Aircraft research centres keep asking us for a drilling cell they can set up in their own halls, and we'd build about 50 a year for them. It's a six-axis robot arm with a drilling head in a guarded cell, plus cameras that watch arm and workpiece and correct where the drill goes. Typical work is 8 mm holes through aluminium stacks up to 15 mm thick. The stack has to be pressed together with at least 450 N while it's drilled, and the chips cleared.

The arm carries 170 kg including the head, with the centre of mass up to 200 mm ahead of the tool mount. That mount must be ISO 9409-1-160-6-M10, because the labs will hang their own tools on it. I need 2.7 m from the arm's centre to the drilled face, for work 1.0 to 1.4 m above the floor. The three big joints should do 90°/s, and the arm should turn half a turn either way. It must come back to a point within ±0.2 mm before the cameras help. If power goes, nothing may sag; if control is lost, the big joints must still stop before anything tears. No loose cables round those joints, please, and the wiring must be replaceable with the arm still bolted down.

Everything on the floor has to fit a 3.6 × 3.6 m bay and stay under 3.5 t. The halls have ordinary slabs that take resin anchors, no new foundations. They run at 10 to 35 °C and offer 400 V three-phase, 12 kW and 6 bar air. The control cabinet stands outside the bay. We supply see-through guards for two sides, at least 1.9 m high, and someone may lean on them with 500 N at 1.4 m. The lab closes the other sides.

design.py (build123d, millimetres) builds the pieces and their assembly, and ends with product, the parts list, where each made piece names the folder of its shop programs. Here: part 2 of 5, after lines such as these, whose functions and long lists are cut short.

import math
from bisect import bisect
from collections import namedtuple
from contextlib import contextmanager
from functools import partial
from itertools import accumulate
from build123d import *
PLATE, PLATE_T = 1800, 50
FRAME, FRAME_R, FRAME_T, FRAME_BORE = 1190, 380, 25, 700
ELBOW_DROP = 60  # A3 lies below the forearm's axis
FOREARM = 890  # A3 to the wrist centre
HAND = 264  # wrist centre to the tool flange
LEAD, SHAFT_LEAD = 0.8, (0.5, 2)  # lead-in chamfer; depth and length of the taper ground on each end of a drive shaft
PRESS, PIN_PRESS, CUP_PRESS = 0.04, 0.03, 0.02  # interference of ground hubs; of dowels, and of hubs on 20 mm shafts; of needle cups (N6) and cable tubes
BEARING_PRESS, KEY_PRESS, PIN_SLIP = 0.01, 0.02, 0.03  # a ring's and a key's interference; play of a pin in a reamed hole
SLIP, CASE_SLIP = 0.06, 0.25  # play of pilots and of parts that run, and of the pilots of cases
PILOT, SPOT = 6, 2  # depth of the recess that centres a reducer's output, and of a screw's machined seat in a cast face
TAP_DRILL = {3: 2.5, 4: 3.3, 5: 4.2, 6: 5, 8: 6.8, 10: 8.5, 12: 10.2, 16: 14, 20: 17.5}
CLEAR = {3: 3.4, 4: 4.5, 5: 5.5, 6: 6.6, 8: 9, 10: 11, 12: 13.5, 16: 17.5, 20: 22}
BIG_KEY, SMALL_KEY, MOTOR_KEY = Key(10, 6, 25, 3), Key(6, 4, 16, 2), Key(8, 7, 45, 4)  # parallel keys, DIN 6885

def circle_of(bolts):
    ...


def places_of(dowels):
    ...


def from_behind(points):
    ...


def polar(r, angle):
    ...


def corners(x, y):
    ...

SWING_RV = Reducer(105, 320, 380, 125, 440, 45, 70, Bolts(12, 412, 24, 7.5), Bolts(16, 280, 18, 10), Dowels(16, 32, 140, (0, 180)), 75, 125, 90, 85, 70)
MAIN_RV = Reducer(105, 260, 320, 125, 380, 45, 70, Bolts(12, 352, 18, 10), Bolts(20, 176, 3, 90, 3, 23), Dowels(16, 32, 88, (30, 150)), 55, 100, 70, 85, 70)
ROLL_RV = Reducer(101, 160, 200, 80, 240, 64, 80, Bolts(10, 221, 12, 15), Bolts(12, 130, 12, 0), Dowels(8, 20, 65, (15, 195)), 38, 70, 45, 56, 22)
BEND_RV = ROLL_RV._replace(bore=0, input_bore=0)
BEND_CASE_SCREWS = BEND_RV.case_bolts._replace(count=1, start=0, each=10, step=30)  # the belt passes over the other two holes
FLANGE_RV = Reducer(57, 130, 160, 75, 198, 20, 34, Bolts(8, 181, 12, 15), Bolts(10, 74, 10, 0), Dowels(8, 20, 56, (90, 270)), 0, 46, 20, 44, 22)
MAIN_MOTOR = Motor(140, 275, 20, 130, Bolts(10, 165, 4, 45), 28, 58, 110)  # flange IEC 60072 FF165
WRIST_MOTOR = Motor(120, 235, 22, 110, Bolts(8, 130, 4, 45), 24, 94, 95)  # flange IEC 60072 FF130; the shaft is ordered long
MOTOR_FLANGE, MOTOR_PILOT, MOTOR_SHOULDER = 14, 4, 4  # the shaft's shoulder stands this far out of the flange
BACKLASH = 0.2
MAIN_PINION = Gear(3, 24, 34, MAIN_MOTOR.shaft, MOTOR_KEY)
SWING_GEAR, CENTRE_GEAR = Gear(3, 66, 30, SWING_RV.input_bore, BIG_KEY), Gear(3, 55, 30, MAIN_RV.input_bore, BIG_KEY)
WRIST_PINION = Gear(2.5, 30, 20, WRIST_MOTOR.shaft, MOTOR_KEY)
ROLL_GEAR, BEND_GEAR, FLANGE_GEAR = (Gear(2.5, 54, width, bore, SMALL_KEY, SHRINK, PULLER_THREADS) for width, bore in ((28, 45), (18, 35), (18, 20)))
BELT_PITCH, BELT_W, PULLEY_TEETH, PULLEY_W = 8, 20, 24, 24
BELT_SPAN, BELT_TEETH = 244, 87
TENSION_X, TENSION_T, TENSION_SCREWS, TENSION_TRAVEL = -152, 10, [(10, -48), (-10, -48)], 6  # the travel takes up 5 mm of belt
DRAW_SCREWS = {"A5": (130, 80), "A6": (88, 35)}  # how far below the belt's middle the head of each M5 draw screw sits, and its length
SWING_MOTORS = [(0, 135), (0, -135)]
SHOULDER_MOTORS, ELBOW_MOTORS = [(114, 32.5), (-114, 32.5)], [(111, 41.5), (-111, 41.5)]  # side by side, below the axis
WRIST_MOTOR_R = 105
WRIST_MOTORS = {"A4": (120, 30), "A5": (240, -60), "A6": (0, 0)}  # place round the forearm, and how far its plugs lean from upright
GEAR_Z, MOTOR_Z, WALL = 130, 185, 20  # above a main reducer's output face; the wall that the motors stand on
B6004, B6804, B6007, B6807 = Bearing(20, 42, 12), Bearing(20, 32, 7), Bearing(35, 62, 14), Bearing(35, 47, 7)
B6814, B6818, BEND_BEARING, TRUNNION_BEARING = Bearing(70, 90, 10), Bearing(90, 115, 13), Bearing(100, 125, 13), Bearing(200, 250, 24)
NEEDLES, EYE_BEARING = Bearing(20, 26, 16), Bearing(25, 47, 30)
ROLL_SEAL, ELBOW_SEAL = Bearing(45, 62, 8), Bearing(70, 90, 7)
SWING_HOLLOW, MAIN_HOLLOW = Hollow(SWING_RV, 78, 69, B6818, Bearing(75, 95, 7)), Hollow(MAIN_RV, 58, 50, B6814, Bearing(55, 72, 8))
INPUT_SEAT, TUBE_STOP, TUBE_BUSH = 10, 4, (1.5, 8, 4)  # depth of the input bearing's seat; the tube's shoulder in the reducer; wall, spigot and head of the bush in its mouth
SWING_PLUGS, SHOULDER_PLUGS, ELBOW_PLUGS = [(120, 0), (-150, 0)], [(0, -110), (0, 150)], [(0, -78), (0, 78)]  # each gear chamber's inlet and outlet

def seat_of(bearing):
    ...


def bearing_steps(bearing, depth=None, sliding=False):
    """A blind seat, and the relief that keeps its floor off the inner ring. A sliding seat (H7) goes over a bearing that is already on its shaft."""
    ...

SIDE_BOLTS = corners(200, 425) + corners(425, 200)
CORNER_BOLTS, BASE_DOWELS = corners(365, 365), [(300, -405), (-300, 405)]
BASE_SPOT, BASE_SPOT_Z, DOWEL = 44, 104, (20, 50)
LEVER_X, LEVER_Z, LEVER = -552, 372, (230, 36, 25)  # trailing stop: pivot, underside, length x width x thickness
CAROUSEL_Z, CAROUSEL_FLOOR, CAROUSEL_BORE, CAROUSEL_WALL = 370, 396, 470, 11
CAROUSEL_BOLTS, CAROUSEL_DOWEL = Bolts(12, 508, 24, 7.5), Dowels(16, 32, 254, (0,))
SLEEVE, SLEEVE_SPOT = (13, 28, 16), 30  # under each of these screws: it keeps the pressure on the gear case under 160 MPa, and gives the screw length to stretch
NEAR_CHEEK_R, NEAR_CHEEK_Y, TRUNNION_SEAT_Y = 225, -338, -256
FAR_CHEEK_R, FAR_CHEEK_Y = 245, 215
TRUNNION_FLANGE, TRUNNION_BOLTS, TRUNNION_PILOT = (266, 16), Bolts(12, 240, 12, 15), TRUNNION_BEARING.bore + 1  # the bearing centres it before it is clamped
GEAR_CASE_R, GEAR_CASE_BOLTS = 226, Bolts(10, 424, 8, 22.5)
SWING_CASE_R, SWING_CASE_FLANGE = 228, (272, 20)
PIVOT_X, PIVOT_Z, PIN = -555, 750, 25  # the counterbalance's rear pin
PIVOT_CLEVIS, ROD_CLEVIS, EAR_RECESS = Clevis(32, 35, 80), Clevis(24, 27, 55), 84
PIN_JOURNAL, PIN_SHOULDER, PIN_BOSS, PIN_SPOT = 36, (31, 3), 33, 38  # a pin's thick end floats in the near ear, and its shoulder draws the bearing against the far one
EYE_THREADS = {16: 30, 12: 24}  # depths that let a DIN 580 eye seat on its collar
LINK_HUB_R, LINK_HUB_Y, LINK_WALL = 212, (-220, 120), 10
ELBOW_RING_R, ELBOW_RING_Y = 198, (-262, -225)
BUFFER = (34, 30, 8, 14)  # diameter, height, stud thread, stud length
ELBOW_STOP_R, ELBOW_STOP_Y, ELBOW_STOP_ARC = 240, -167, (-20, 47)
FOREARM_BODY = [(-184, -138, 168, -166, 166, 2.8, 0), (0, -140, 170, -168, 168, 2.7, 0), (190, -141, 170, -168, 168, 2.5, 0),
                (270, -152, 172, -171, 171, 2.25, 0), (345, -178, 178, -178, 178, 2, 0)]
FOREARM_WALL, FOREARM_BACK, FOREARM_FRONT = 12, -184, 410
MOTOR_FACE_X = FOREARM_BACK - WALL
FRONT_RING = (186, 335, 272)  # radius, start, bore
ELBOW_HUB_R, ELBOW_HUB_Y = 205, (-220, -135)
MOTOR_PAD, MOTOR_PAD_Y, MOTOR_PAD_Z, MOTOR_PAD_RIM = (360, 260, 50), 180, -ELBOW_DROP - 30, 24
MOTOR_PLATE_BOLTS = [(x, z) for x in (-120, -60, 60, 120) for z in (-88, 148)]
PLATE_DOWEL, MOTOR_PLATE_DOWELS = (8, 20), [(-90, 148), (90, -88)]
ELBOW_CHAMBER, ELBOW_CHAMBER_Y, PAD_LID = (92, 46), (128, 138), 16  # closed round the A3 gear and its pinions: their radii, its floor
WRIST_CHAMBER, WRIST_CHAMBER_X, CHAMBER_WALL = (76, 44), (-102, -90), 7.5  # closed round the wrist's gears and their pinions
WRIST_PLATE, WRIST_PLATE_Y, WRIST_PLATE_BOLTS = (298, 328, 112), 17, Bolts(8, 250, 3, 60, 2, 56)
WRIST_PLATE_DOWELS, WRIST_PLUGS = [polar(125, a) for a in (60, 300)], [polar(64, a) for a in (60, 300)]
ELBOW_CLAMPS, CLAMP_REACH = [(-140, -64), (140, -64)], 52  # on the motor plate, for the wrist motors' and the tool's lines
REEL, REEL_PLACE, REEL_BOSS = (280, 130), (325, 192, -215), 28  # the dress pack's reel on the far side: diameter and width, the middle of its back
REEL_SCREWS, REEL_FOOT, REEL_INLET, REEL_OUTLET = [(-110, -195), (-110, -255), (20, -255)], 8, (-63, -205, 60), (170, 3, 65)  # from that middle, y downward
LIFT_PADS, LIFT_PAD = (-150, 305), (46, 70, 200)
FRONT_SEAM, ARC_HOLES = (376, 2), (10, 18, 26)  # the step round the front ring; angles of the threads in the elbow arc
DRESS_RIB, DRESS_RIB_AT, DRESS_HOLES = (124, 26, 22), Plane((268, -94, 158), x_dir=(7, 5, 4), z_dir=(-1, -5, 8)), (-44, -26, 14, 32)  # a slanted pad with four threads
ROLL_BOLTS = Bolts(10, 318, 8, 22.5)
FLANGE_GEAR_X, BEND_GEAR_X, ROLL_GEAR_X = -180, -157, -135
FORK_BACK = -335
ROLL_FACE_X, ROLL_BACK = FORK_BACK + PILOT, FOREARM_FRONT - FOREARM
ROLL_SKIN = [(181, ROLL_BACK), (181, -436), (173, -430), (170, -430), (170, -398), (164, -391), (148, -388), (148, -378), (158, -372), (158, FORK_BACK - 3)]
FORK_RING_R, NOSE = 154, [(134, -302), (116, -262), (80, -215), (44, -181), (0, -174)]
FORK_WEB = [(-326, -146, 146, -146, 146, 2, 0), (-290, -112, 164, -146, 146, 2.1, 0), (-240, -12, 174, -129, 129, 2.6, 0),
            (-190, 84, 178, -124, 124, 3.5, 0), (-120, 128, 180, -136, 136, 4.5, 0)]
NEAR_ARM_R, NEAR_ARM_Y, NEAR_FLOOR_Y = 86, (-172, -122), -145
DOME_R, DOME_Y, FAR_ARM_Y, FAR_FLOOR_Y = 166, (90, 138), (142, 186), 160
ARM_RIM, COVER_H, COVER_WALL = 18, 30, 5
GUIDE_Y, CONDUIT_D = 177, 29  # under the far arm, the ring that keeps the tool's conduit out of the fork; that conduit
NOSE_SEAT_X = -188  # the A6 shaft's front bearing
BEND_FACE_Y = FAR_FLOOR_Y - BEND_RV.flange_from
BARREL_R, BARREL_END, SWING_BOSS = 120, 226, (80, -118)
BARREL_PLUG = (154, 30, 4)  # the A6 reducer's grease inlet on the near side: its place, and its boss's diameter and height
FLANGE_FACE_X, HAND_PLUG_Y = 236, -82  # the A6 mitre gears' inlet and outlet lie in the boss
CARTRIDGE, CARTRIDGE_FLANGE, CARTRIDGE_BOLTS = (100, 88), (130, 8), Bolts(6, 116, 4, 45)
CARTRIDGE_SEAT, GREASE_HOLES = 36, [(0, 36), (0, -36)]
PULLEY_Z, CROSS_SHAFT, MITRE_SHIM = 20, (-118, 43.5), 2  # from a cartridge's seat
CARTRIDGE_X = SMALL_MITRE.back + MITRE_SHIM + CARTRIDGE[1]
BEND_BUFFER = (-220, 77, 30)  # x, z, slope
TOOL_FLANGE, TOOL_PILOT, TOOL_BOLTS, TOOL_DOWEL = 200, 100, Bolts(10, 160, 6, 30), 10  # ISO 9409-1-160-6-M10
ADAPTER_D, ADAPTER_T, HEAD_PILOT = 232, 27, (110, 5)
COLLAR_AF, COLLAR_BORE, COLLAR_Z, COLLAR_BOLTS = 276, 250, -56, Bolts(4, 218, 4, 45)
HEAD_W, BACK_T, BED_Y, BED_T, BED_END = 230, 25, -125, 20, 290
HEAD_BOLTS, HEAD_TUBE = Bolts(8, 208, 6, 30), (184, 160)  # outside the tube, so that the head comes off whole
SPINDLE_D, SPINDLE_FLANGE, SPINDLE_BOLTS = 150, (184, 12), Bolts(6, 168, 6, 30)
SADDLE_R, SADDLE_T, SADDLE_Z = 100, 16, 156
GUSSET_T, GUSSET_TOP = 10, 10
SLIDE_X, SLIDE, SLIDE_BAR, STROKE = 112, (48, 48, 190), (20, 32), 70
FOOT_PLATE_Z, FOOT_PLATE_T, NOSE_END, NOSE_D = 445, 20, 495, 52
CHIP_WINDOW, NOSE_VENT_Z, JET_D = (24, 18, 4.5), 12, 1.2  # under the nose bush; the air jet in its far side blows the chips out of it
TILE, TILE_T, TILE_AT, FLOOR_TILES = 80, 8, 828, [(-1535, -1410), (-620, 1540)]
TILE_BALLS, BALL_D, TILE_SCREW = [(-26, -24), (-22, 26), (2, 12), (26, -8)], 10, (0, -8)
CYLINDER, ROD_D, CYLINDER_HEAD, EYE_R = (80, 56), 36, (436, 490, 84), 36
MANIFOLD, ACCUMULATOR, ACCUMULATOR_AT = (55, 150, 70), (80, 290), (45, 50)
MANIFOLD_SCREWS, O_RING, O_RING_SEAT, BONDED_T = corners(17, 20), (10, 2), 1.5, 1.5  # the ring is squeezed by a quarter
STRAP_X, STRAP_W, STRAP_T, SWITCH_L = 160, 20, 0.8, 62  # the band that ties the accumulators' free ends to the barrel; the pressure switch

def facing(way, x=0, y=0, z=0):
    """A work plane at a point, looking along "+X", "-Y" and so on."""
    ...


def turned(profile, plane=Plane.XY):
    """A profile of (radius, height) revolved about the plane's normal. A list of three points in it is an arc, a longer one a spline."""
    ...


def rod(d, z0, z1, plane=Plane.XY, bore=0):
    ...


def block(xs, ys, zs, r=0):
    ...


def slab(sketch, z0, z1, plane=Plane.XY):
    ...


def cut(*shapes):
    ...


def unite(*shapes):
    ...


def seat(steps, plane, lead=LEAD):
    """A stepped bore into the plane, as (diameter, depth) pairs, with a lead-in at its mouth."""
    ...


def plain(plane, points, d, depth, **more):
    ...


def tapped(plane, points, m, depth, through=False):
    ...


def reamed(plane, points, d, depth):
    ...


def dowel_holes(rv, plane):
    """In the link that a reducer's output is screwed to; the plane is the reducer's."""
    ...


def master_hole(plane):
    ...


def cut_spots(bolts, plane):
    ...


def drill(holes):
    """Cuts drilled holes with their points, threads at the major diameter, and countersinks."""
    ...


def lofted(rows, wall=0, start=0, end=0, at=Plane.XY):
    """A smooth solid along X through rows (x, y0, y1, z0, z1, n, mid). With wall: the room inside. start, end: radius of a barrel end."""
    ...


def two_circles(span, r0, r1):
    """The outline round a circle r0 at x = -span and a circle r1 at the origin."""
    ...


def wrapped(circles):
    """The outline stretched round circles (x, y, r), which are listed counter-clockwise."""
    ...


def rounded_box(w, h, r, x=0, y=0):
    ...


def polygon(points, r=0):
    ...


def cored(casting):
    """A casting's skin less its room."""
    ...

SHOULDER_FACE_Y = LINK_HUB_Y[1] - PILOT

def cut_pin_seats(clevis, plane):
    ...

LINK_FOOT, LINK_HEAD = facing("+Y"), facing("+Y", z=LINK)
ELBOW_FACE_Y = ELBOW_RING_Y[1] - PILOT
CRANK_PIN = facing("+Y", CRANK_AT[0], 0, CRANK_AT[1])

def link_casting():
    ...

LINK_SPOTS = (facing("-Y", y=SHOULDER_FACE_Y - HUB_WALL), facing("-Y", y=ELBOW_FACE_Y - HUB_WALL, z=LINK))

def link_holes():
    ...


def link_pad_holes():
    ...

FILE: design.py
def make_link_arm():
    with BuildPart() as part:
        cored(link_casting())
        for plane in (LINK_FOOT.offset(LINK_HUB_Y[1]), LINK_HEAD.offset(ELBOW_RING_Y[1])):
            cut(seat([(MAIN_RV.output + SLIP, PILOT)], plane))
        for plane in LINK_SPOTS:
            cut_spots(MAIN_RV.output_bolts, plane)
        cut_pin_seats(ROD_CLEVIS, CRANK_PIN)
        drill(link_holes() + link_pad_holes())
    return part.part


ALONG_ARM, ELBOW = facing("+X"), facing("+Y", z=-ELBOW_DROP)
ELBOW_SEAT_Y = ELBOW_FACE_Y + MAIN_RV.flange_to
ARM_BACK, REEL_SEAT = facing("-X", FOREARM_BACK), facing("+Y", *REEL_PLACE)


def wrist_motor_plane(name):
    place, plugs = WRIST_MOTORS[name]
    y, z = polar(WRIST_MOTOR_R, place)
    return Plane((MOTOR_FACE_X, y, z), x_dir=(0, *polar(1, -plugs)), z_dir=(-1, 0, 0))


def elbow_buffer_plane(end):
    angle, way = ELBOW_STOP_ARC[end], 2 * end - 1
    (x, z), (dx, dz) = polar(ELBOW_STOP_R, angle), polar(1, angle + 90 * way)
    return Plane((x, ELBOW_STOP_Y, z - ELBOW_DROP), z_dir=(dx, 0, dz))


def pad_outline(inset=0):
    w, h, r = MOTOR_PAD
    return rounded_box(w - 2 * inset, h - 2 * inset, r - inset, 0, -ELBOW_DROP - MOTOR_PAD_Z)


def elbow_chamber(wall=0):
    wheel, pinion = ((0, 0, ELBOW_CHAMBER[0] + wall), [(x, y, ELBOW_CHAMBER[1] + wall) for x, y in ELBOW_MOTORS])
    return wrapped([wheel, pinion[0], wheel, pinion[1]])


def wrist_chamber(wall=0):
    wheel, pinion = WRIST_CHAMBER
    with BuildSketch() as sketch:
        Circle(wheel + wall)
        with PolarLocations(WRIST_MOTOR_R, len(WRIST_MOTORS)):
            Circle(pinion + wall)
        fillet([v for v in sketch.vertices() if math.hypot(v.X, v.Y) < WRIST_MOTOR_R], 20 - wall)
    return sketch.sketch


def forearm_casting():
    ring_r, ring_x, bore = FRONT_RING
    y0, y1 = ELBOW_HUB_Y
    with BuildPart() as arc:  # carries the two elbow dampers
        with BuildSketch(Plane((0, 0, 0), x_dir=(1, 0, 0), z_dir=(0, 0, 1))):
            with Locations((ELBOW_STOP_R - 12, ELBOW_STOP_Y + 8)):
                RectangleRounded(60, 54, 16)
        revolve(axis=Axis((0, 0, 0), (0, -1, 0)), revolution_arc=ELBOW_STOP_ARC[1] - ELBOW_STOP_ARC[0])
    with BuildPart() as skin:
        add(lofted(FOREARM_BODY))
        add(turned([(0, ring_x - 14), (ring_r - 22, ring_x - 14), (ring_r - FRONT_SEAM[1], ring_x), (ring_r - FRONT_SEAM[1], FRONT_SEAM[0]), (ring_r, FRONT_SEAM[0] + 1), (ring_r, FOREARM_FRONT), (0, FOREARM_FRONT)], ALONG_ARM))
        add(turned([(0, y0), (ELBOW_HUB_R - 5, y0), (ELBOW_HUB_R - 3, y0 + 26), (ELBOW_HUB_R, y0 + 30), (ELBOW_HUB_R, y1 - 6), (ELBOW_HUB_R - 6, y1), (183, y1 + 2), (174, -95), (150, -20), (0, -20)], ELBOW))
        add(slab(pad_outline(), 20, MOTOR_PAD_Y, ELBOW))
        add(arc.part.moved(Pos(0, 0, -ELBOW_DROP) * Rot(0, -ELBOW_STOP_ARC[0], 0)))
        add(slab(rounded_box(*DRESS_RIB[:2], 12), -DRESS_RIB[2], 0, DRESS_RIB_AT))
        unite(*(rod(REEL_BOSS, -36, 0, at(REEL_SEAT, x, y)) for x, y in REEL_SCREWS))
        w, d, top = LIFT_PAD
        for x in LIFT_PADS:
            add(block((x - w / 2, x + w / 2), (-d / 2, d / 2), (160, top), 7))
    with BuildPart() as room:
        add(lofted([(FOREARM_BACK + WALL, *FOREARM_BODY[0][1:]), *FOREARM_BODY[1:]], FOREARM_WALL))
        cut(rod(2 * ELBOW_HUB_R - 20, y0, -128, ELBOW))
        add(rod(bore, ring_x, FOREARM_FRONT + 40, ALONG_ARM))
        add(turned([(0, y0 - 40), (MAIN_RV.flange / 2 + 2, y0 - 40), (MAIN_RV.flange / 2 + 2, ELBOW_SEAT_Y), (MAIN_RV.body / 2, ELBOW_SEAT_Y),
                    (MAIN_RV.body / 2, ELBOW_SEAT_Y + 20), (MAIN_RV.body / 2 + 2, ELBOW_SEAT_Y + 24), (MAIN_RV.body / 2 + 2, -102), (138, -32), (0, -32)], ELBOW))
        add(slab(pad_outline(MOTOR_PAD_RIM), 34, MOTOR_PAD_Y - PAD_LID, ELBOW))
        cut(slab(elbow_chamber(CHAMBER_WALL), ELBOW_CHAMBER_Y[0], MOTOR_PAD_Y, ELBOW), slab(wrist_chamber(CHAMBER_WALL), FOREARM_BACK, WRIST_CHAMBER_X[1], ALONG_ARM))
        unite(slab(elbow_chamber(), ELBOW_CHAMBER_Y[1], MOTOR_PAD_Y + 40, ELBOW), slab(wrist_chamber(), FOREARM_BACK - 40, WRIST_CHAMBER_X[0], ALONG_ARM))
    return skin.part, room.part


def wrist_plate_threads():
    return plain(ARM_BACK, circle_of(WRIST_PLATE_BOLTS), TAP_DRILL[8], WALL + 2, tap=8, tap_depth=16)


def forearm_holes():
    holes = plain(facing("-Y", 0, ELBOW_SEAT_Y, -ELBOW_DROP), circle_of(MAIN_RV.case_bolts), TAP_DRILL[12], 27, tap=12, tap_depth=23)
    holes += tapped(ELBOW.offset(MOTOR_PAD_Y), MOTOR_PLATE_BOLTS, 8, 20) + tapped(ALONG_ARM.offset(FOREARM_FRONT), circle_of(ROLL_BOLTS), 10, 26)
    holes += wrist_plate_threads() + tapped(REEL_SEAT, REEL_SCREWS, 8, 19)
    for plane, points in ((ELBOW.offset(MOTOR_PAD_Y), MOTOR_PLATE_DOWELS), (ARM_BACK, WRIST_PLATE_DOWELS)):
        holes += reamed(plane, points, PLATE_DOWEL[0] - PIN_PRESS, PLATE_DOWEL[1] / 2)
    for end in (0, 1):
        holes += tapped(elbow_buffer_plane(end), [(0, 0)], 8, 18)
    holes += tapped(DRESS_RIB_AT, [(x, 0) for x in DRESS_HOLES], 6, 10) + tapped(facing("-Y", 0, ELBOW_STOP_Y - 19, -ELBOW_DROP), [polar(ELBOW_STOP_R - 12, a) for a in ARC_HOLES], 8, 14)
    holes += master_hole(facing("+Z", 0, ELBOW_HUB_Y[1] - 15, ELBOW_HUB_R - ELBOW_DROP))
    return holes + tapped(facing("+Z", z=LIFT_PAD[2]), [(x, 0) for x in LIFT_PADS], 12, EYE_THREADS[12])


CHAMBER_SEALS = ((ELBOW_SEAL, ELBOW.offset(ELBOW_CHAMBER_Y[1])), (ROLL_SEAL, facing("-X", WRIST_CHAMBER_X[0])))
SEAL_STOP, CHAMBER_FLOOR = 8, 13  # the shoulder behind a seal is this much smaller, and passes the shaft's key


def make_forearm():
    with BuildPart() as part:
        cored(forearm_casting())
        cut(*(seat([(seal.outer, seal.width), (seal.outer - SEAL_STOP, CHAMBER_FLOOR)], plane) for seal, plane in CHAMBER_SEALS))
        drill(forearm_holes())
    return part.part


ROLL_SEAT_X = ROLL_FACE_X - ROLL_RV.flange_from
ROLL_SCREW_X = -430


def roll_casting():
    spigot, (r, front) = (FRONT_RING[2] - CASE_SLIP) / 2, ROLL_SKIN[-1]
    skin = turned([(0, ROLL_BACK - 8), (spigot, ROLL_BACK - 8), (spigot, ROLL_BACK), (ROLL_SKIN[0][0], ROLL_BACK), *ROLL_SKIN[1:], (0, front)], ALONG_ARM)
    room = turned([(0, ROLL_BACK - 50), (126, ROLL_BACK - 50), (126, ROLL_BACK + 8), (147, ROLL_BACK + 20), (147, -412), (134, ROLL_SEAT_X + 4), (126, ROLL_SEAT_X + 4),
                   (124, ROLL_SEAT_X), (ROLL_RV.body / 2, ROLL_SEAT_X), (ROLL_RV.body / 2, ROLL_SEAT_X + 14),
                   (ROLL_RV.body / 2 + 2, ROLL_SEAT_X + 16), (ROLL_RV.body / 2 + 2, ROLL_SEAT_X + 32), (138, ROLL_SEAT_X + 38), (144, front + 40), (0, front + 40)], ALONG_ARM)
    notch = block((ROLL_SCREW_X + 2, front), (ROLL_BOLTS.pcd / 2 + 2, 200), (-6, 6))  # a screw is laid in through it
    return skin, room + [notch.rotate(Axis.X, ROLL_BOLTS.start + 360 * k / ROLL_BOLTS.count) for k in range(ROLL_BOLTS.count)]


def roll_threads():
    return plain(facing("-X", ROLL_SEAT_X), circle_of(ROLL_RV.case_bolts), TAP_DRILL[10], 37, tap=10, tap_depth=22)


def roll_holes():
    holes = plain(ALONG_ARM.offset(ROLL_SCREW_X), circle_of(ROLL_BOLTS), CLEAR[10], 56) + roll_threads()
    return holes + master_hole(facing("+Z", FORK_BACK - 20, 0, ROLL_SKIN[-1][0]))


def make_roll_housing():
    with BuildPart() as part:
        cored(roll_casting())
        for y, z in circle_of(ROLL_BOLTS):
            cut(rod(19, ROLL_SCREW_X, FORK_BACK, facing("+X", 0, y, z)))
        drill(roll_holes())
    return part.part


ACROSS, CROSS = facing("+Y"), facing("+Y", -BELT_SPAN)


def near_arm(inset=0):
    return two_circles(BELT_SPAN, NEAR_ARM_R - inset, NEAR_ARM_R - inset)


def far_arm(inset=0):
    return two_circles(BELT_SPAN, NEAR_ARM_R - inset, DOME_R - inset)


NEAR_COVER_SCREWS = [(x, z * (NEAR_ARM_R - ARM_RIM / 2)) for x in (-BELT_SPAN + 30, -30) for z in (1, -1)]
FAR_COVER_SCREWS = [*(polar(DOME_R - ARM_RIM / 2, a) for a in (30, 100, -30, -100)), *((x - BELT_SPAN, z) for x, z in (polar(NEAR_ARM_R - ARM_RIM / 2, a) for a in (125, -125)))]


def bend_buffer_plane(side):
    x, z, slope = BEND_BUFFER
    dx, dz = polar(1, slope)
    return Plane((x, 0, side * z), z_dir=(dx, 0, side * dz))


BELT_FLOORS = {"A5": (FAR_FLOOR_Y, 1), "A6": (NEAR_FLOOR_Y, -1)}  # and the way that each looks along y
GUIDE_SEAT = facing("-Z", 0, GUIDE_Y, -DOME_R)


def draw_screw_plane(axis):
    y, way = BELT_FLOORS[axis]
    return facing("-Z", TENSION_X, y + way * TENSION_T / 2, -DRAW_SCREWS[axis][0])


def fork_casting():
    with BuildPart() as skin:
        add(turned([(0, FORK_BACK), (FORK_RING_R, FORK_BACK), [(FORK_RING_R, -316), (FORK_RING_R - 6, -306), NOSE[0]], NOSE], ALONG_ARM))
        unite(lofted(FORK_WEB), slab(far_arm(), FAR_ARM_Y[0], FAR_ARM_Y[1], ACROSS), slab(near_arm(), NEAR_ARM_Y[0], NEAR_ARM_Y[1], ACROSS))
        add(rod(CARTRIDGE_FLANGE[0] + 2, -130, 150, CROSS))
        cut(rod(2 * DOME_R + 10, 60, FAR_ARM_Y[0], ACROSS))
        for side in (1, -1):
            add(rod(BUFFER[0] + 2, -24, 0, bend_buffer_plane(side)))
            cut(rod(BUFFER[0] + 2, 0, BUFFER[1], bend_buffer_plane(side)))
        add(block((FORK_BACK + 4, FORK_BACK + 44), (-20, 20), (120, FORK_RING_R + 12), 5))  # zeroing mark
        unite(*(rod(16, -16, 0, draw_screw_plane(axis)) for axis in DRAW_SCREWS))
    with BuildPart() as pockets:  # open to the back, round the hub and the cross shafts' boss
        unite(lofted(FORK_WEB[:4], 17), turned([(0, FORK_BACK - 10), (132, FORK_BACK - 10), (132, -320), (116, -300), (99, -262), (76, -234), (0, -234)], ALONG_ARM))
        cut(turned([(0, -400), (90, -400), (90, -294), (66, -282), (66, -100), (0, -100)], ALONG_ARM), rod(134, -200, 200, CROSS), rod(2 * DOME_R + 36, 40, 200, ACROSS))
        cut(block((-400, 0), (FAR_FLOOR_Y - 22, 200), (-200, 200)), block((-400, 0), (-8, 8), (-200, 200)))
    with BuildPart() as room:
        d = CARTRIDGE[0] + SLIP
        add(pockets.part)
        add(turned([(0, FORK_BACK - 40), (51, FORK_BACK - 40), (51, -216), (30, -192), (26, NOSE_SEAT_X), (0, NOSE_SEAT_X)], ALONG_ARM))
        unite(rod(d, -215, 230, CROSS), rod(d + 4, NEAR_FLOOR_Y + CARTRIDGE_SEAT, FAR_FLOOR_Y - CARTRIDGE_SEAT, CROSS), rod(d, -215, -110, ACROSS), rod(BEND_RV.body, 130, 230, ACROSS))
        unite(slab(near_arm(ARM_RIM), -215, NEAR_FLOOR_Y, ACROSS), slab(far_arm(ARM_RIM), FAR_FLOOR_Y, 230, ACROSS))
    return skin.part, room.part


def bend_case_threads():
    return tapped(ACROSS.offset(FAR_FLOOR_Y), circle_of(BEND_CASE_SCREWS), 10, FAR_FLOOR_Y - FAR_ARM_Y[0], through=True)


def fork_holes():
    holes = tapped(facing("-X", ROLL_FACE_X), circle_of(ROLL_RV.output_bolts), 12, 27) + dowel_holes(ROLL_RV, facing("-X", ROLL_FACE_X))
    holes += master_hole(facing("+Z", FORK_BACK + 24, 0, FORK_RING_R + 12)) + master_hole(facing("-Z", 0, FAR_ARM_Y[0] + 9, -DOME_R))
    holes += bend_case_threads()
    for plane in (CROSS.offset(FAR_FLOOR_Y), facing("-Y", -BELT_SPAN, NEAR_FLOOR_Y), facing("-Y", 0, NEAR_FLOOR_Y)):
        holes += tapped(plane, circle_of(CARTRIDGE_BOLTS), 6, 14)
    for way, y, points in (("+Y", FAR_FLOOR_Y, from_behind(TENSION_SCREWS)), ("-Y", NEAR_FLOOR_Y, TENSION_SCREWS)):
        holes += plain(facing(way, TENSION_X, y), points, TAP_DRILL[6], 16, tap=6, tap_depth=14)
    holes += [h for axis, rim in zip(DRAW_SCREWS, (30, 21)) for h in plain(draw_screw_plane(axis), [(0, 0)], CLEAR[5], rim)] + tapped(GUIDE_SEAT, [(0, 0)], 8, ARM_RIM, through=True)
    holes += tapped(facing("-Y", 0, NEAR_ARM_Y[0]), NEAR_COVER_SCREWS, 5, 12) + tapped(ACROSS.offset(FAR_ARM_Y[1]), FAR_COVER_SCREWS, 5, 12)
    return holes + [h for side in (1, -1) for h in tapped(bend_buffer_plane(side), [(0, 0)], 8, 16)]


def grease_holes():
    return tapped(ALONG_ARM.offset(NOSE[-1][1]), GREASE_HOLES, 6, 30, through=True)


def make_fork():
    with BuildPart() as part:
        cored(fork_casting())
        cut(seat([(ROLL_RV.output + SLIP, PILOT)], facing("-X", FORK_BACK)), seat(bearing_steps(B6804), facing("-X", NOSE_SEAT_X)))
        drill(fork_holes() + grease_holes())
    return part.part


FLANGE_SEAT_X, BARREL_PLUG_AT = FLANGE_FACE_X - FLANGE_RV.flange_to, facing("-Y", BARREL_PLUG[0], -BARREL_R - BARREL_PLUG[2])


def swing_casting():
    (y0, y1), (boss_r, boss_y) = DOME_Y, SWING_BOSS
    with BuildPart() as skin:
        dome = [(r, y0 - h) for r, h in (polar(DOME_R, a) for a in (54, 27, 0))]
        add(turned([(0, boss_y), (boss_r - 5, boss_y), (boss_r, boss_y + 5), (boss_r + 4, -62), dome, (DOME_R, y1), (0, y1)], ACROSS))
        add(turned([(0, -10), (84, -10), [(84, 10), (106, 70), (BARREL_R, 150)], (BARREL_R, BARREL_END - 4), (BARREL_R - 4, BARREL_END), (0, BARREL_END)], ALONG_ARM))
        add(rod(BARREL_PLUG[1], -12, 0, BARREL_PLUG_AT))
    with BuildPart() as room:
        inner, wall_y = DOME_R - 12, BEND_FACE_Y - 26
        hollow = [(r, y0 - h) for r, h in (polar(inner, a) for a in (62, 35, math.degrees(math.asin((y0 - wall_y) / inner))))]
        add(turned([(0, hollow[0][1]), hollow, (0, wall_y)], ACROSS))
        cut(rod(150, CARTRIDGE_X - 36, 200, ALONG_ARM))
        bearing, collar = seat_of(BEND_BEARING) / 2, boss_y + BEND_BEARING.width
        add(turned([(0, boss_y - 40), (bearing, boss_y - 40), (bearing, collar), (58, collar), (58, 0), (25, 0), (25, BEND_FACE_Y), (BEND_RV.output / 2 + SLIP / 2, BEND_FACE_Y),
                    (BEND_RV.output / 2 + SLIP / 2, BEND_FACE_Y + PILOT), (BEND_RV.body / 2 + 4, BEND_FACE_Y + PILOT), (BEND_RV.body / 2 + 4, BEND_FACE_Y + 14), (inner - 6, BEND_FACE_Y + 18), (inner, y1 + 40), (0, y1 + 40)], ACROSS))
        add(turned([(0, 20), (54, 20), (54, CARTRIDGE_X - 38), ((CARTRIDGE[0] + SLIP) / 2, CARTRIDGE_X - 34), ((CARTRIDGE[0] + SLIP) / 2, CARTRIDGE_X), (FLANGE_RV.body / 2, CARTRIDGE_X),
                    (FLANGE_RV.body / 2, FLANGE_SEAT_X), (FLANGE_RV.flange / 2 + 3, FLANGE_SEAT_X), (FLANGE_RV.flange / 2 + 3, BARREL_END + 40), (0, BARREL_END + 40)], ALONG_ARM))
    return skin.part, room.part


HAND_PLUGS = [facing(way, 0, HAND_PLUG_Y, side * (SWING_BOSS[0] + 3)) for way, side in (("+Z", 1), ("-Z", -1))]


def swing_holes():
    holes = tapped(ACROSS.offset(BEND_FACE_Y), circle_of(BEND_RV.output_bolts), 12, 26, through=True) + dowel_holes(BEND_RV, ACROSS.offset(BEND_FACE_Y))
    holes += master_hole(facing("-Z", 0, BEND_FACE_Y + 8, -DOME_R)) + master_hole(facing("+Y", BARREL_END - 40, BARREL_R))
    holes += [h for plane in HAND_PLUGS for h in plug_holes(plane, [(0, 0)], 30, 13)] + plug_holes(BARREL_PLUG_AT, [(0, 0)], 46, 13)
    return holes + tapped(ALONG_ARM.offset(CARTRIDGE_X), circle_of(CARTRIDGE_BOLTS), 6, 14) + tapped(ALONG_ARM.offset(FLANGE_SEAT_X), circle_of(FLANGE_RV.case_bolts), 8, 20)


def make_swing_housing():
    with BuildPart() as part:
        cored(swing_casting())
        drill(swing_holes())
    return part.part


def motor_seats(plane, places):
    return [h for x, y in places for h in tapped(plane, [(x + u, y + v) for u, v in circle_of(MAIN_MOTOR.bolts)], 10, WALL, through=True)]


def plug_holes(plane, places, depth=WALL + 2, thread=10):
    return plain(plane, places, 9, depth, tap=10, tap_depth=thread, pitch=1)


def cut_drive_seats(top, places, hollow, depth=WALL + 1):
    """In the wall that two motors stand on: their pilots, the seal's bore from outside and the input bearing's from inside."""
    for x, y in places:
        cut(seat([(MAIN_MOTOR.pilot + SLIP, MOTOR_PILOT), (MAIN_MOTOR.way, depth)], facing("+Z", x, y, top)))
    cut(seat([(hollow.seal.outer, WALL)], facing("+Z", z=top)), seat(bearing_steps(hollow.bearing, INPUT_SEAT), facing("-Z", z=top - WALL)))

PINION_POCKET, SLEEVE_SEAT = WALL + 9, facing("-Z", z=MOTOR_Z - WALL - SWING_CASE_FLANGE[1] + SPOT)


def swing_case_casting():
    (r, t), ceiling, low = SWING_CASE_FLANGE, MOTOR_Z - WALL, SWING_RV.flange_to
    pilot, bore = (CAROUSEL_BORE - CASE_SLIP) / 2, SWING_RV.body / 2
    skin = turned([(0, low), (SWING_CASE_R - 6, low), (SWING_CASE_R, ceiling - t - 8), (SWING_CASE_R + 8, ceiling - t), (r - 1, ceiling - t), (r, ceiling),
                   (pilot, ceiling), (pilot, MOTOR_Z), (0, MOTOR_Z)])
    room = turned([(0, low - 40), (bore, low - 40), (bore, low + 20), (bore + 3, low + 24), (bore + 3, ceiling - 8), (bore - 5, ceiling), (0, ceiling)])
    return skin, room


def swing_case_holes():
    holes = tapped(facing("-Z", z=SWING_RV.flange_to), circle_of(SWING_RV.case_bolts), 12, 29) + motor_seats(facing("+Z", z=MOTOR_Z), SWING_MOTORS)
    holes += reamed(facing("+Z", z=MOTOR_Z - WALL), places_of(CAROUSEL_DOWEL), CAROUSEL_DOWEL.d + PIN_SLIP, 24)
    return holes + plain(facing("+Z", z=MOTOR_Z - WALL), circle_of(CAROUSEL_BOLTS), CLEAR[12], 24) + plug_holes(facing("+Z", z=MOTOR_Z), SWING_PLUGS)


def make_swing_gear_case():
    with BuildPart() as part:
        cored(swing_case_casting())
        cut_drive_seats(MOTOR_Z, SWING_MOTORS, SWING_HOLLOW, PINION_POCKET)
        cut(*(rod(SLEEVE_SPOT, 0, SPOT + 1, at(SLEEVE_SEAT, x, y)) for x, y in circle_of(CAROUSEL_BOLTS)))
        drill(swing_case_holes())
    return part.part


CASE_FOOT, CASE_RIM, MOTOR_SCREW = FAR_CHEEK_Y - SHOULDER_FACE_Y, 18, circle_of(MAIN_MOTOR.bolts)[0][0]


def shoulder_case_casting():
    spigot, ceiling = MAIN_RV.flange / 2 + 1 - CASE_SLIP / 2, MOTOR_Z - WALL
    skin = turned([(0, CASE_FOOT - 6), (spigot, CASE_FOOT - 6), (spigot, CASE_FOOT), (GEAR_CASE_R, CASE_FOOT), (GEAR_CASE_R - 1, CASE_FOOT + CASE_RIM),
                   (202, CASE_FOOT + CASE_RIM), (198, MOTOR_Z), (0, MOTOR_Z)])
    with BuildPart() as bossed:
        unite(skin, *(rod(28, CASE_FOOT + 4, MOTOR_Z, facing("+Z", x + math.copysign(MOTOR_SCREW, x), y + MOTOR_SCREW)) for x, y in SHOULDER_MOTORS))
    return bossed.part, turned([(0, CASE_FOOT - 50), (182, CASE_FOOT - 50), (180, ceiling - 12), (168, ceiling), (0, ceiling)])


def shoulder_case_holes():
    top = facing("+Z", z=MOTOR_Z)
    return motor_seats(top, SHOULDER_MOTORS) + plug_holes(top, SHOULDER_PLUGS) + plain(facing("+Z", z=CASE_FOOT + CASE_RIM), circle_of(GEAR_CASE_BOLTS), CLEAR[10], 24)


def make_shoulder_gear_case():
    with BuildPart() as part:
        cored(shoulder_case_casting())
        cut_drive_seats(MOTOR_Z, SHOULDER_MOTORS, MAIN_HOLLOW)
        drill(shoulder_case_holes())
    return part.part


BACK_Z, BED_UNDER = ADAPTER_T + BACK_T, BED_Y - BED_T
SLIDE_SCREWS = [(side * (SLIDE_X - 18), ADAPTER_T + z) for side in (1, -1) for z in (20, SLIDE[2] - 20)]
SPINDLE_WINDOW, SPINDLE_PLUG_Z, COOLANT_Z = (36, 78, 110), 132, (84, 104)  # on the far side: the window's width, length and middle, and what is plugged through it
HEAD_CLAMP = Plane((HEAD_W / 2 - 2, -80, 72), x_dir=(0, 0, 1), z_dir=(1, 0, 0))  # on the far gusset


def bracket_casting():
    half, end = HEAD_W / 2, BED_END
    with BuildSketch() as saddle:
        Circle(SADDLE_R)
        Rectangle(2 * SADDLE_R, -BED_Y + 5, align=(Align.CENTER, Align.MAX))
    with BuildPart() as skin:
        add(slab(polygon([(-half, BED_UNDER + 3), (half, BED_UNDER + 3), (half, 55), (55, half), (-55, half), (-half, 55)], 6), ADAPTER_T, BACK_Z))
        add(block((1 - half, half - 1), (BED_UNDER, BED_Y), (ADAPTER_T + 3, BED_END - 3)))
        unite(rod(HEAD_TUBE[0], BACK_Z - 1, BED_END - 5), slab(saddle.sketch, SADDLE_Z, SADDLE_Z + SADDLE_T), slab(saddle.sketch, BED_END - 26, end))
        for side in (1, -1):
            add(slab(polygon([(BED_Y - 2, BACK_Z - 2), (BED_Y - 2, SADDLE_Z + 4), (GUSSET_TOP, BACK_Z - 2)]), side * (half - 2 - GUSSET_T), side * (half - 2), facing("+X")))
    with BuildPart() as room:
        bore, inner = (SPINDLE_D + SLIP) / 2, HEAD_TUBE[1] / 2
        add(turned([(0, -10), (30, -10), (30, BACK_Z), (inner - 5, BACK_Z), (inner, BACK_Z + 5), (inner, BED_END - 50), (bore, BED_END - 40), (bore, BED_END + 40), (0, BED_END + 40)]))
        add(slab(rounded_box(*SPINDLE_WINDOW[:2], 12), 60, 130, facing("+X", z=SPINDLE_WINDOW[2])))
    return skin.part, room.part


def key_holes():
    """Through both saddles, for the driver that turns the three lower screws."""
    return plain(facing("+Z", z=BED_END), [p for p in circle_of(HEAD_BOLTS) if p[1] < 0], 12, BED_END - SADDLE_Z + 1)


def bracket_holes():
    holes = key_holes() + plain(facing("+Z", z=BACK_Z), circle_of(HEAD_BOLTS), CLEAR[8], BACK_T + 1, sink=18) + tapped(facing("+Z", z=BED_END), circle_of(SPINDLE_BOLTS), 6, 16)
    holes += tapped(HEAD_CLAMP, [(0, 0)], 8, GUSSET_T, through=True)
    return holes + reamed(facing("-Z", z=ADAPTER_T), [(TOOL_BOLTS.pcd / 2, 0)], TOOL_DOWEL + PIN_SLIP, 15) + tapped(facing("-Y", y=BED_UNDER), SLIDE_SCREWS, 5, 14)


def make_spindle_bracket():
    with BuildPart() as part:
        cored(bracket_casting())
        cut(seat([(HEAD_PILOT[0] + SLIP, HEAD_PILOT[1] + 1)], facing("-Z", z=ADAPTER_T)))
        drill(bracket_holes())
    return part.part


# ================================================================ gears and shafts
def involute(angle):
    return math.tan(angle) - angle


def flank(pitch_r, teeth, radii):
    """Half the angle that a 20 degree tooth spans at each radius."""
    pressure = math.radians(20)
    base = pitch_r * math.cos(pressure)
    return [math.pi / (2 * teeth) - BACKLASH / (4 * pitch_r) + involute(pressure) - involute(math.acos(min(base / r, 1))) for r in radii]


def keyway(bore, key, z0, z1):
    return block((0, bore / 2 + key.h - key.sunk + 0.2), (-key.w / 2 - 0.01, key.w / 2 + 0.01), (z0, z1))


def keyseat(d, key, z):
    with BuildSketch() as outline:
        SlotOverall(key.length, key.w - KEY_PRESS, rotation=90)
    return slab(outline.sketch, d / 2 - key.sunk, d / 2 + 5, facing("+X", z=z))


def gear_bore(gear):
    r = (gear.bore - gear.press) / 2
    bore = [(r + LEAD, 0), (r, LEAD), (r, gear.width - LEAD), (r + LEAD, gear.width)]
    if gear is ROLL_GEAR:  # holds the bearing that runs on the A5 tube
        seat_r, floor = seat_of(B6807) / 2, gear.width - B6807.width
        bore[2:] = [(r, floor), (seat_r, floor), (seat_r, gear.width - LEAD), (seat_r + LEAD, gear.width)]
    return bore


def puller_threads(gear):
    return tapped(facing("+Z", z=gear.width), circle_of(gear.pullers), gear.pullers.m, gear.width, through=True) if gear.pullers else []


def tip_radius(gear):
    return gear.module * (gear.teeth / 2 + 1)


def spur_gear(gear):
    pitch_r, tip = gear.module * gear.teeth / 2, tip_radius(gear)
    root, base = tip - 2.25 * gear.module, pitch_r * math.cos(math.radians(20))
    low = max(root, base)
    radii = [low + (tip - low) * f for f in (0, 0.1, 0.3, 0.6, 1)]
    side = list(zip(radii, map(math.degrees, flank(pitch_r, gear.teeth, radii))))
    step, edges = 360 / gear.teeth, []
    for k in range(gear.teeth):
        a, foot = k * step, side[0][1]
        up, down = [polar(r, a - h) for r, h in side], [polar(r, a + h) for r, h in side[::-1]]
        edges += [Edge.make_spline([Vector(*p) for p in up]), Edge.make_three_point_arc(up[-1], polar(tip, a), down[0]), Edge.make_spline([Vector(*p) for p in down]),
                  Edge.make_three_point_arc(polar(root, a + foot), polar(root, a + step / 2), polar(root, a + step - foot))]
        if low > root:
            edges += [Edge.make_line(polar(root, a - foot), up[0]), Edge.make_line(down[-1], polar(root, a + foot))]
    with BuildPart() as part:
        extrude(Face(Wire(edges)), amount=gear.width, dir=(0, 0, 1))
        cut(turned([(0, 0), *gear_bore(gear), (0, gear.width)]), keyway(gear.bore, gear.key, -1, gear.width + 1))
        if gear.pullers:
            drill(puller_threads(gear))
    return part.part


def make_main_pinion():
    return spur_gear(MAIN_PINION)


def make_swing_gear():
    return spur_gear(SWING_GEAR)


def make_centre_gear():
    return spur_gear(CENTRE_GEAR)


def make_wrist_pinion():
    return spur_gear(WRIST_PINION)


def make_roll_gear():
    return spur_gear(ROLL_GEAR)


def make_bend_gear():
    return spur_gear(BEND_GEAR)


def make_flange_gear():
    return spur_gear(FLANGE_GEAR)


# Lengths of ground shafting. The wrist's three start at their front ends and run back.
Shaft = namedtuple("Shaft", "d bore length key keys_at")
ELBOW_REACH = MOTOR_PAD_Y + WALL - ELBOW_FACE_Y - MOTOR_Z  # how much further the elbow's motors stand from their reducer
INPUT_L = MOTOR_Z - WALL + INPUT_SEAT - MAIN_RV.input_from
SWING_SHAFT, INPUT_SHAFT, ELBOW_SHAFT = (Shaft(hollow.rv.input_bore, hollow.shaft_bore, length, BIG_KEY, (20, length - 30))
                                         for hollow, length in ((SWING_HOLLOW, INPUT_L), (MAIN_HOLLOW, INPUT_L), (MAIN_HOLLOW, INPUT_L + ELBOW_REACH)))
ROLL_SHAFT_X, BEND_SHAFT_X, FLANGE_SHAFT_X = ROLL_FACE_X - ROLL_RV.input_from, -BELT_SPAN - 42, NOSE_SEAT_X + B6804.width
ROLL_L = FOREARM + ROLL_SHAFT_X - ROLL_GEAR_X - B6807.width - 1
BEND_L, FLANGE_L = FOREARM + BEND_SHAFT_X - BEND_GEAR_X, FOREARM + FLANGE_SHAFT_X - FOREARM_BACK + B6004.width
ROLL_SHAFT = Shaft(45, 37, ROLL_L, SMALL_KEY, (12, ROLL_L - 10))
BEND_SHAFT = Shaft(35, 25.6, BEND_L, SMALL_KEY, (14, BEND_L - 10))
FLANGE_SHAFT = Shaft(20, 0, FLANGE_L, SMALL_KEY, (22, FOREARM + FLANGE_SHAFT_X - FLANGE_GEAR_X - FLANGE_GEAR.width / 2))
NEEDLE_SEATS = (30, BEND_L - 20 - NEEDLES.width)  # clear of the pressed hubs, which would close them
NEEDLE_BORES = [(NEEDLES.outer + 0.1, 0, NEEDLE_SEATS[0]), *((NEEDLES.outer - CUP_PRESS, z, z + NEEDLES.width) for z in NEEDLE_SEATS), (NEEDLES.outer + 0.1, NEEDLE_SEATS[1] + NEEDLES.width, BEND_L)]


def shaft_leads(shaft):
    """The taper at each end, as (radius, height) pairs."""
    (deep, long), r = SHAFT_LEAD, shaft.d / 2
    return [(r - deep, 0), (r, long)], [(r, shaft.length - long), (r - deep, shaft.length)]


def draw_thread():
    """A screw in the A6 shaft's rear end draws its gear and its bearing on, so that no force reaches the small bearing in the fork's nose."""
    return tapped(facing("+Z", z=FLANGE_L), [(0, 0)], 8, 16)


def shafting(shaft, seats=()):
    first, last = shaft_leads(shaft)
    with BuildPart() as part:
        add(turned([(shaft.bore / 2, 0), *first, *last, (shaft.bore / 2, shaft.length)]))
        cut(*(keyseat(shaft.d, shaft.key, z) for z in shaft.keys_at), *seats)
    return part.part


def make_swing_shaft():
    return shafting(SWING_SHAFT)


def make_input_shaft():
    return shafting(INPUT_SHAFT)


def make_elbow_shaft():
    return shafting(ELBOW_SHAFT)


def make_roll_shaft():
    return shafting(ROLL_SHAFT)


def make_bend_shaft():
    return shafting(BEND_SHAFT, [rod(*bore) for bore in NEEDLE_BORES])


def make_flange_shaft():
    with BuildPart() as part:
        add(shafting(FLANGE_SHAFT))
        drill(draw_thread())
    return part.part


def make_cable_tube(hollow=MAIN_HOLLOW, reach=0):
    """Ground tube, pressed against its shoulder in the reducer's output; the gear chamber's seal runs on it."""
    with BuildPart() as part:
        add(rod(hollow.rv.bore, TUBE_STOP, MOTOR_Z + reach, bore=hollow.tube_bore))
    return part.part


def make_swing_cable_tube():
    return make_cable_tube(SWING_HOLLOW)


def make_elbow_cable_tube():
    return make_cable_tube(reach=ELBOW_REACH)


# ================================================================ turned pieces: (outside, bore), each from the lower end upward
def broken(profile, *at, by=LEAD):
    """Chamfers the listed corners of a profile."""
    out = []
    for k, p in enumerate(profile):
        if k in at:
            out += [tuple(a + (b - a) * by / math.dist(p, q) for a, b in zip(p, q)) for q in (profile[k - 1], profile[(k + 1) % len(profile)])]
        else:
            out.append(p)
    return out


def lathe_shape(outside, bore=(), edges=(), bore_edges=()):
    """Steps of (diameter, from, to) as two chamfered profiles; edges count the corners from the lower end."""
    z0, z1 = outside[0][1], outside[-1][2]
    outer = broken([(0, z0), *((d / 2, z) for d, *zs in outside for z in zs), (0, z1)], *(k + 1 for k in edges))[1:-1]
    if not bore:
        return outer, []
    return outer, broken([(1000, z0), *((d / 2, z) for d, *zs in bore for z in zs), (1000, z1)], *(k + 1 for k in bore_edges))[1:-1]


def lathe_solid(shape):
    outer, bore = shape
    return turned(outer + (bore[::-1] or [(0, outer[-1][1]), (0, outer[0][1])]))


CARTRIDGE_TOP, CARTRIDGE_END = CARTRIDGE_FLANGE[1], -CARTRIDGE[1]
BEARING_GAP = (CARTRIDGE_END + B6004.width, CARTRIDGE_TOP - B6004.width)
CARTRIDGE_SHAPE = lathe_shape([(CARTRIDGE[0], CARTRIDGE_END, 0), (CARTRIDGE_FLANGE[0], 0, CARTRIDGE_TOP)],
                              [(seat_of(B6004), CARTRIDGE_END, BEARING_GAP[0]), (B6004.outer - 6, *BEARING_GAP), (seat_of(B6004), BEARING_GAP[1], CARTRIDGE_TOP)], (0, 3), (0, 5))
CROSS_KEYS, CROSS_JOURNALS = (CROSS_SHAFT[0] + 14, PULLEY_Z + PULLEY_W / 2), ((CROSS_SHAFT[0], BEARING_GAP[0]), (BEARING_GAP[1], CROSS_SHAFT[1]))
TRUNNION_END = TRUNNION_SEAT_Y - 3 - LINK_HUB_Y[0] - TRUNNION_BEARING.width
TRUNNION_SHAPE = lathe_shape([(TRUNNION_BEARING.bore, TRUNNION_END, 0), (TRUNNION_FLANGE[0], 0, TRUNNION_FLANGE[1])], [(172, TRUNNION_END, TRUNNION_FLANGE[1])], (0, 3), (0, 1))
FLANGE_BACK, PILOT_DEPTH, FLANGE_SINK = FLANGE_FACE_X - PILOT - HAND, 8, (17, 11)  # the reducer's screws lie 1 under the floor of the centring recess
FLANGE_SHAPE = lathe_shape([(TOOL_FLANGE, FLANGE_BACK, 0)],
                           [(FLANGE_RV.output + SLIP, FLANGE_BACK, FLANGE_BACK + PILOT), (40, FLANGE_BACK + PILOT, -PILOT_DEPTH), (TOOL_PILOT, -PILOT_DEPTH, 0)], (0, 1), (0, 5))
ADAPTER_SHAPE = lathe_shape([(TOOL_PILOT - SLIP, -6, 0), (ADAPTER_D, 0, ADAPTER_T), (HEAD_PILOT[0], ADAPTER_T, ADAPTER_T + HEAD_PILOT[1])],
                            [(92, -6, ADAPTER_T + HEAD_PILOT[1])], (0, 3, 5), (0, 1))
NOSE_SEAT, NOSE_L = 40, NOSE_END - FOOT_PLATE_Z - FOOT_PLATE_T
NOSE_SHAPE = lathe_shape([(NOSE_SEAT + 2 * PRESS, -FOOT_PLATE_T, 0), (NOSE_D, 0, NOSE_L)], [(30, -FOOT_PLATE_T, NOSE_L - 8), (18, NOSE_L - 8, NOSE_L)], (0, 3), (0, 3))
CROSS_SHAPE = lathe_shape([(B6004.bore, *CROSS_JOURNALS[0]), (25, *BEARING_GAP), (B6004.bore, *CROSS_JOURNALS[1])], edges=(0, 5))
ADAPTER_SINK, PIN_WASHER = (18, 11), 34
JET_SEAT, JET_SPOT, WINDOW_AT = facing("+X", NOSE_D / 2 - SPOT, 0, NOSE_VENT_Z), 15, facing("-Y", z=NOSE_VENT_Z)


def pulley_thread(z=CROSS_SHAFT[1]):
    return tapped(facing("+Z", z=z), [(0, 0)], 5, 13)


def pin_end(clevis):
    """It lies 2 under the washer's seat, so that the screw always clamps the bearing."""
    return 2 + SPOT - clevis.outside


def pin_shape(clevis):
    ring, (shoulder, long) = EYE_BEARING.width / 2, PIN_SHOULDER
    return lathe_shape([(PIN - PIN_SLIP, pin_end(clevis), ring), (shoulder, ring, ring + long), (PIN_JOURNAL - PIN_SLIP, ring + long, clevis.outside)], edges=(0, 4, 5))


def pin_thread(clevis):
    return tapped(facing("-Z", z=pin_end(clevis)), [(0, 0)], 8, 18)


def jet_holes():
    return plain(JET_SEAT, [(0, 0)], TAP_DRILL[5], 6.5, tap=5, tap_depth=5) + plain(JET_SEAT, [(0, 0)], JET_D, 10)


def cartridge_holes():
    return plain(facing("+Z", z=CARTRIDGE_TOP), circle_of(CARTRIDGE_BOLTS), CLEAR[6], CARTRIDGE_TOP + 1)


def trunnion_holes():
    return plain(facing("+Z", z=TRUNNION_FLANGE[1]), circle_of(TRUNNION_BOLTS), CLEAR[12], TRUNNION_FLANGE[1] + 1)


def tool_flange_holes():
    holes = tapped(Plane.XY, circle_of(TOOL_BOLTS), 10, -FLANGE_BACK, through=True) + reamed(Plane.XY, [(TOOL_BOLTS.pcd / 2, 0)], TOOL_DOWEL + 0.01, 12)  # 10 H7
    holes += dowel_holes(FLANGE_RV, facing("-Z", z=FLANGE_BACK + PILOT))
    return holes + plain(facing("+Z", z=-PILOT_DEPTH), circle_of(FLANGE_RV.output_bolts), CLEAR[10], -FLANGE_BACK - PILOT - PILOT_DEPTH + 1)


def adapter_holes():
    top = facing("+Z", z=ADAPTER_T)
    holes = plain(top, circle_of(TOOL_BOLTS), CLEAR[10], ADAPTER_T + 1) + tapped(top, circle_of(HEAD_BOLTS), 8, ADAPTER_T, through=True)
    return holes + reamed(top, [(TOOL_BOLTS.pcd / 2, 0)], TOOL_DOWEL - PIN_PRESS, ADAPTER_T + 3) + tapped(top, circle_of(COLLAR_BOLTS), 4, ADAPTER_T, through=True)


def adapter_master():
    return master_hole(facing("+X", ADAPTER_D / 2, 0, ADAPTER_T / 2))


def make_cartridge():
    with BuildPart() as part:
        add(lathe_solid(CARTRIDGE_SHAPE))
        drill(cartridge_holes())
    return part.part


def make_cross_shaft():
    with BuildPart() as part:
        add(lathe_solid(CROSS_SHAPE))
        cut(*(keyseat(B6004.bore, SMALL_KEY, z) for z in CROSS_KEYS))
        drill(pulley_thread())
    return part.part


def make_trunnion():
    with BuildPart() as part:
        add(lathe_solid(TRUNNION_SHAPE))
        drill(trunnion_holes())
    return part.part


def make_tool_flange():
    with BuildPart() as part:
        add(lathe_solid(FLANGE_SHAPE))
        cut(*(rod(FLANGE_SINK[0], -FLANGE_SINK[1], 1, facing("+Z", x, y, -PILOT_DEPTH)) for x, y in circle_of(FLANGE_RV.output_bolts)))
        drill(tool_flange_holes())
    return part.part


def make_tool_adapter():
    with BuildPart() as part:
        add(lathe_solid(ADAPTER_SHAPE))
        cut(*(rod(ADAPTER_SINK[0], -ADAPTER_SINK[1], 1, facing("+Z", x, y, ADAPTER_T)) for x, y in circle_of(TOOL_BOLTS)))
        drill(adapter_holes() + adapter_master())
    return part.part


def make_nose_bush():
    with BuildPart() as part:
        add(lathe_solid(NOSE_SHAPE))
        cut(slab(rounded_box(*CHIP_WINDOW), 0, NOSE_D, WINDOW_AT), rod(JET_SPOT, 0, SPOT + 1, JET_SEAT))
        drill(jet_holes())
    return part.part


def make_pivot_pin(clevis=PIVOT_CLEVIS):
    with BuildPart() as part:
        add(lathe_solid(pin_shape(clevis)))
        drill(pin_thread(clevis))
    return part.part


def make_rod_pin():
    return make_pivot_pin(ROD_CLEVIS)


# ================================================================ plates and milled pieces
TILE_PLACES = corners(TILE_AT, TILE_AT)
PLATE_ANCHORS = corners(520, 120)  # for resin anchors, under the frame


def floor_plate_holes():
    top = facing("+Z", z=PLATE_T)
    holes = tapped(top, SIDE_BOLTS + CORNER_BOLTS, 20, PLATE_T, through=True) + tapped(top, [(x + TILE_SCREW[0], y + TILE_SCREW[1]) for x, y in TILE_PLACES], 6, 14)
    return holes + plain(top, PLATE_ANCHORS, 22, PLATE_T + 2, sink=42)


def make_floor_plate():
    with BuildPart() as part:
        add(slab(rounded_box(PLATE, PLATE, 4), 0, PLATE_T))
        drill(floor_plate_holes())
    return part.part


def frame_outline():
    with BuildSketch() as sketch:
        RectangleRounded(FRAME, FRAME, FRAME_R)
        Circle(FRAME_BORE / 2, mode=Mode.SUBTRACT)
    return sketch.sketch


def frame_holes():
    top = facing("+Z", z=FRAME_T)
    return plain(top, SIDE_BOLTS + CORNER_BOLTS, CLEAR[20], FRAME_T + 2) + reamed(top, BASE_DOWELS, DOWEL[0] - PIN_PRESS, FRAME_T + 3)


def make_base_frame():
    with BuildPart() as part:
        add(slab(frame_outline(), 0, FRAME_T))
        drill(frame_holes())
    return part.part


def plate_dowel_holes(points):
    return reamed(facing("+Z", z=WALL), points, PLATE_DOWEL[0] + PIN_SLIP, WALL + 3)


def motor_plate_holes():
    top = facing("+Z", z=WALL)
    holes = motor_seats(top, ELBOW_MOTORS) + plain(top, MOTOR_PLATE_BOLTS, CLEAR[8], WALL + 1) + plate_dowel_holes(MOTOR_PLATE_DOWELS)
    return holes + plug_holes(top, ELBOW_PLUGS) + tapped(top, ELBOW_CLAMPS, 8, WALL, through=True)


def make_elbow_motor_plate():
    with BuildPart() as part:
        add(slab(pad_outline(), 0, WALL))
        cut_drive_seats(WALL, ELBOW_MOTORS, MAIN_HOLLOW)
        drill(motor_plate_holes())
    return part.part


WRIST_SEATS = [Plane(ARM_BACK.location.inverse() * wrist_motor_plane(name).location) for name in WRIST_MOTORS]
WRIST_PLATE_SINK = (14, 9)
FLOATING_SEAT = B6004.width + 1  # the A6 shaft is located in the fork's nose, and its rear bearing floats


def wrist_plate_outline():
    with BuildSketch() as sketch:
        add(rounded_box(*WRIST_PLATE, WRIST_PLATE_Y))
        with Locations(*(tuple(at(plane, *circle_of(WRIST_MOTOR.bolts)[2]).origin)[:2] for plane in WRIST_SEATS[:2])):  # ears for the motors' outermost screws
            Circle(14)
    return sketch.sketch


def wrist_plate_holes():
    top = facing("+Z", z=WALL)
    holes = [h for plane in WRIST_SEATS for h in tapped(plane, circle_of(WRIST_MOTOR.bolts), 8, WALL, through=True)]
    return holes + plain(top, circle_of(WRIST_PLATE_BOLTS), CLEAR[8], WALL + 1) + plate_dowel_holes(WRIST_PLATE_DOWELS) + plug_holes(top, WRIST_PLUGS)


def make_wrist_motor_plate():
    """With it off, the three gears are drawn from behind by their puller threads, and the wrist then leaves the forearm whole."""
    with BuildPart() as part:
        add(slab(wrist_plate_outline(), 0, WALL))
        cut(*(seat([(WRIST_MOTOR.pilot + SLIP, MOTOR_PILOT), (WRIST_MOTOR.way, WALL + 1)], plane) for plane in WRIST_SEATS))
        cut(seat(bearing_steps(B6004, FLOATING_SEAT, sliding=True), facing("-Z")))
        cut(*(rod(WRIST_PLATE_SINK[0], -WRIST_PLATE_SINK[1], 1, facing("+Z", x, y, WALL)) for x, y in circle_of(WRIST_PLATE_BOLTS)))
        drill(wrist_plate_holes())
    return part.part


def lever_outline():
    length, w, _ = LEVER
    with BuildSketch() as sketch:
        Rectangle(length - w / 2, w, align=(Align.MIN, Align.CENTER))
        fillet(sketch.vertices().group_by(Axis.X)[-1], 3)
        Circle(w / 2)
    return sketch.sketch


LEVER_PIN = 20


def lever_holes():
    return reamed(facing("+Z", z=LEVER[2]), [(0, 0)], LEVER_PIN, LEVER[2] + 3)


def make_stop_lever():
    with BuildPart() as part:
        add(slab(lever_outline(), 0, LEVER[2]))
        drill(lever_holes())
    return part.part


SERVICE_PORTS = {name: facing(way, x * MANIFOLD[0] / 2, y, ACCUMULATOR_AT[1]) for name, way, x, y in (
    ("Fill coupling", "+Y", 0, MANIFOLD[1] / 2), ("Pressure gauge", "-Y", 0, -MANIFOLD[1] / 2), ("Pressure switch", "+X", 1, ACCUMULATOR_AT[0]), ("Burst disc", "+X", 1, -ACCUMULATOR_AT[0]))}
STRAPPED = [(0, 0, CYLINDER[0] / 2), *((side * ACCUMULATOR_AT[0], CYLINDER_HEAD[2] / 2 + ACCUMULATOR_AT[1], ACCUMULATOR[0] / 2) for side in (1, -1))]  # barrel and accumulators, end on


def saddle_outline():
    """The band squeezes it by 0.5 on each."""
    with BuildSketch() as sketch:
        add(polygon([(x, y) for x, y, _ in STRAPPED]))
        for x, y, r in STRAPPED:
            with Locations((x, y)):
                Circle(r - 0.5, mode=Mode.SUBTRACT)
    return sketch.sketch


def make_accumulator_saddle():
    return slab(saddle_outline(), 0, STRAP_W)


def manifold_holes():
    (length, w, h), (y, z) = MANIFOLD, ACCUMULATOR_AT
    holes = plain(facing("+Z", z=h), MANIFOLD_SCREWS, CLEAR[6], h + 1) + plain(facing("-Z"), [(0, 0)], 8, z)
    for plane, depth in zip(SERVICE_PORTS.values(), (w / 2 + y, w / 2 - y + 2, length / 2, length / 2)):
        holes += plain(plane, [(0, 0)], 10.5, depth, tap=12, tap_depth=16, pitch=1.5)
    return holes + plain(facing("-X", -length / 2, 0, z), [(y, 0), (-y, 0)], 14.5, length / 2 + 2, tap=16, tap_depth=20, pitch=1.5)


def make_manifold():
    with BuildPart() as part:
        Box(*MANIFOLD, align=(Align.CENTER, Align.CENTER, Align.MIN))
        cut(rod(O_RING[0] + 2 * O_RING[1], -1, O_RING_SEAT))
        drill(manifold_holes())
    return part.part
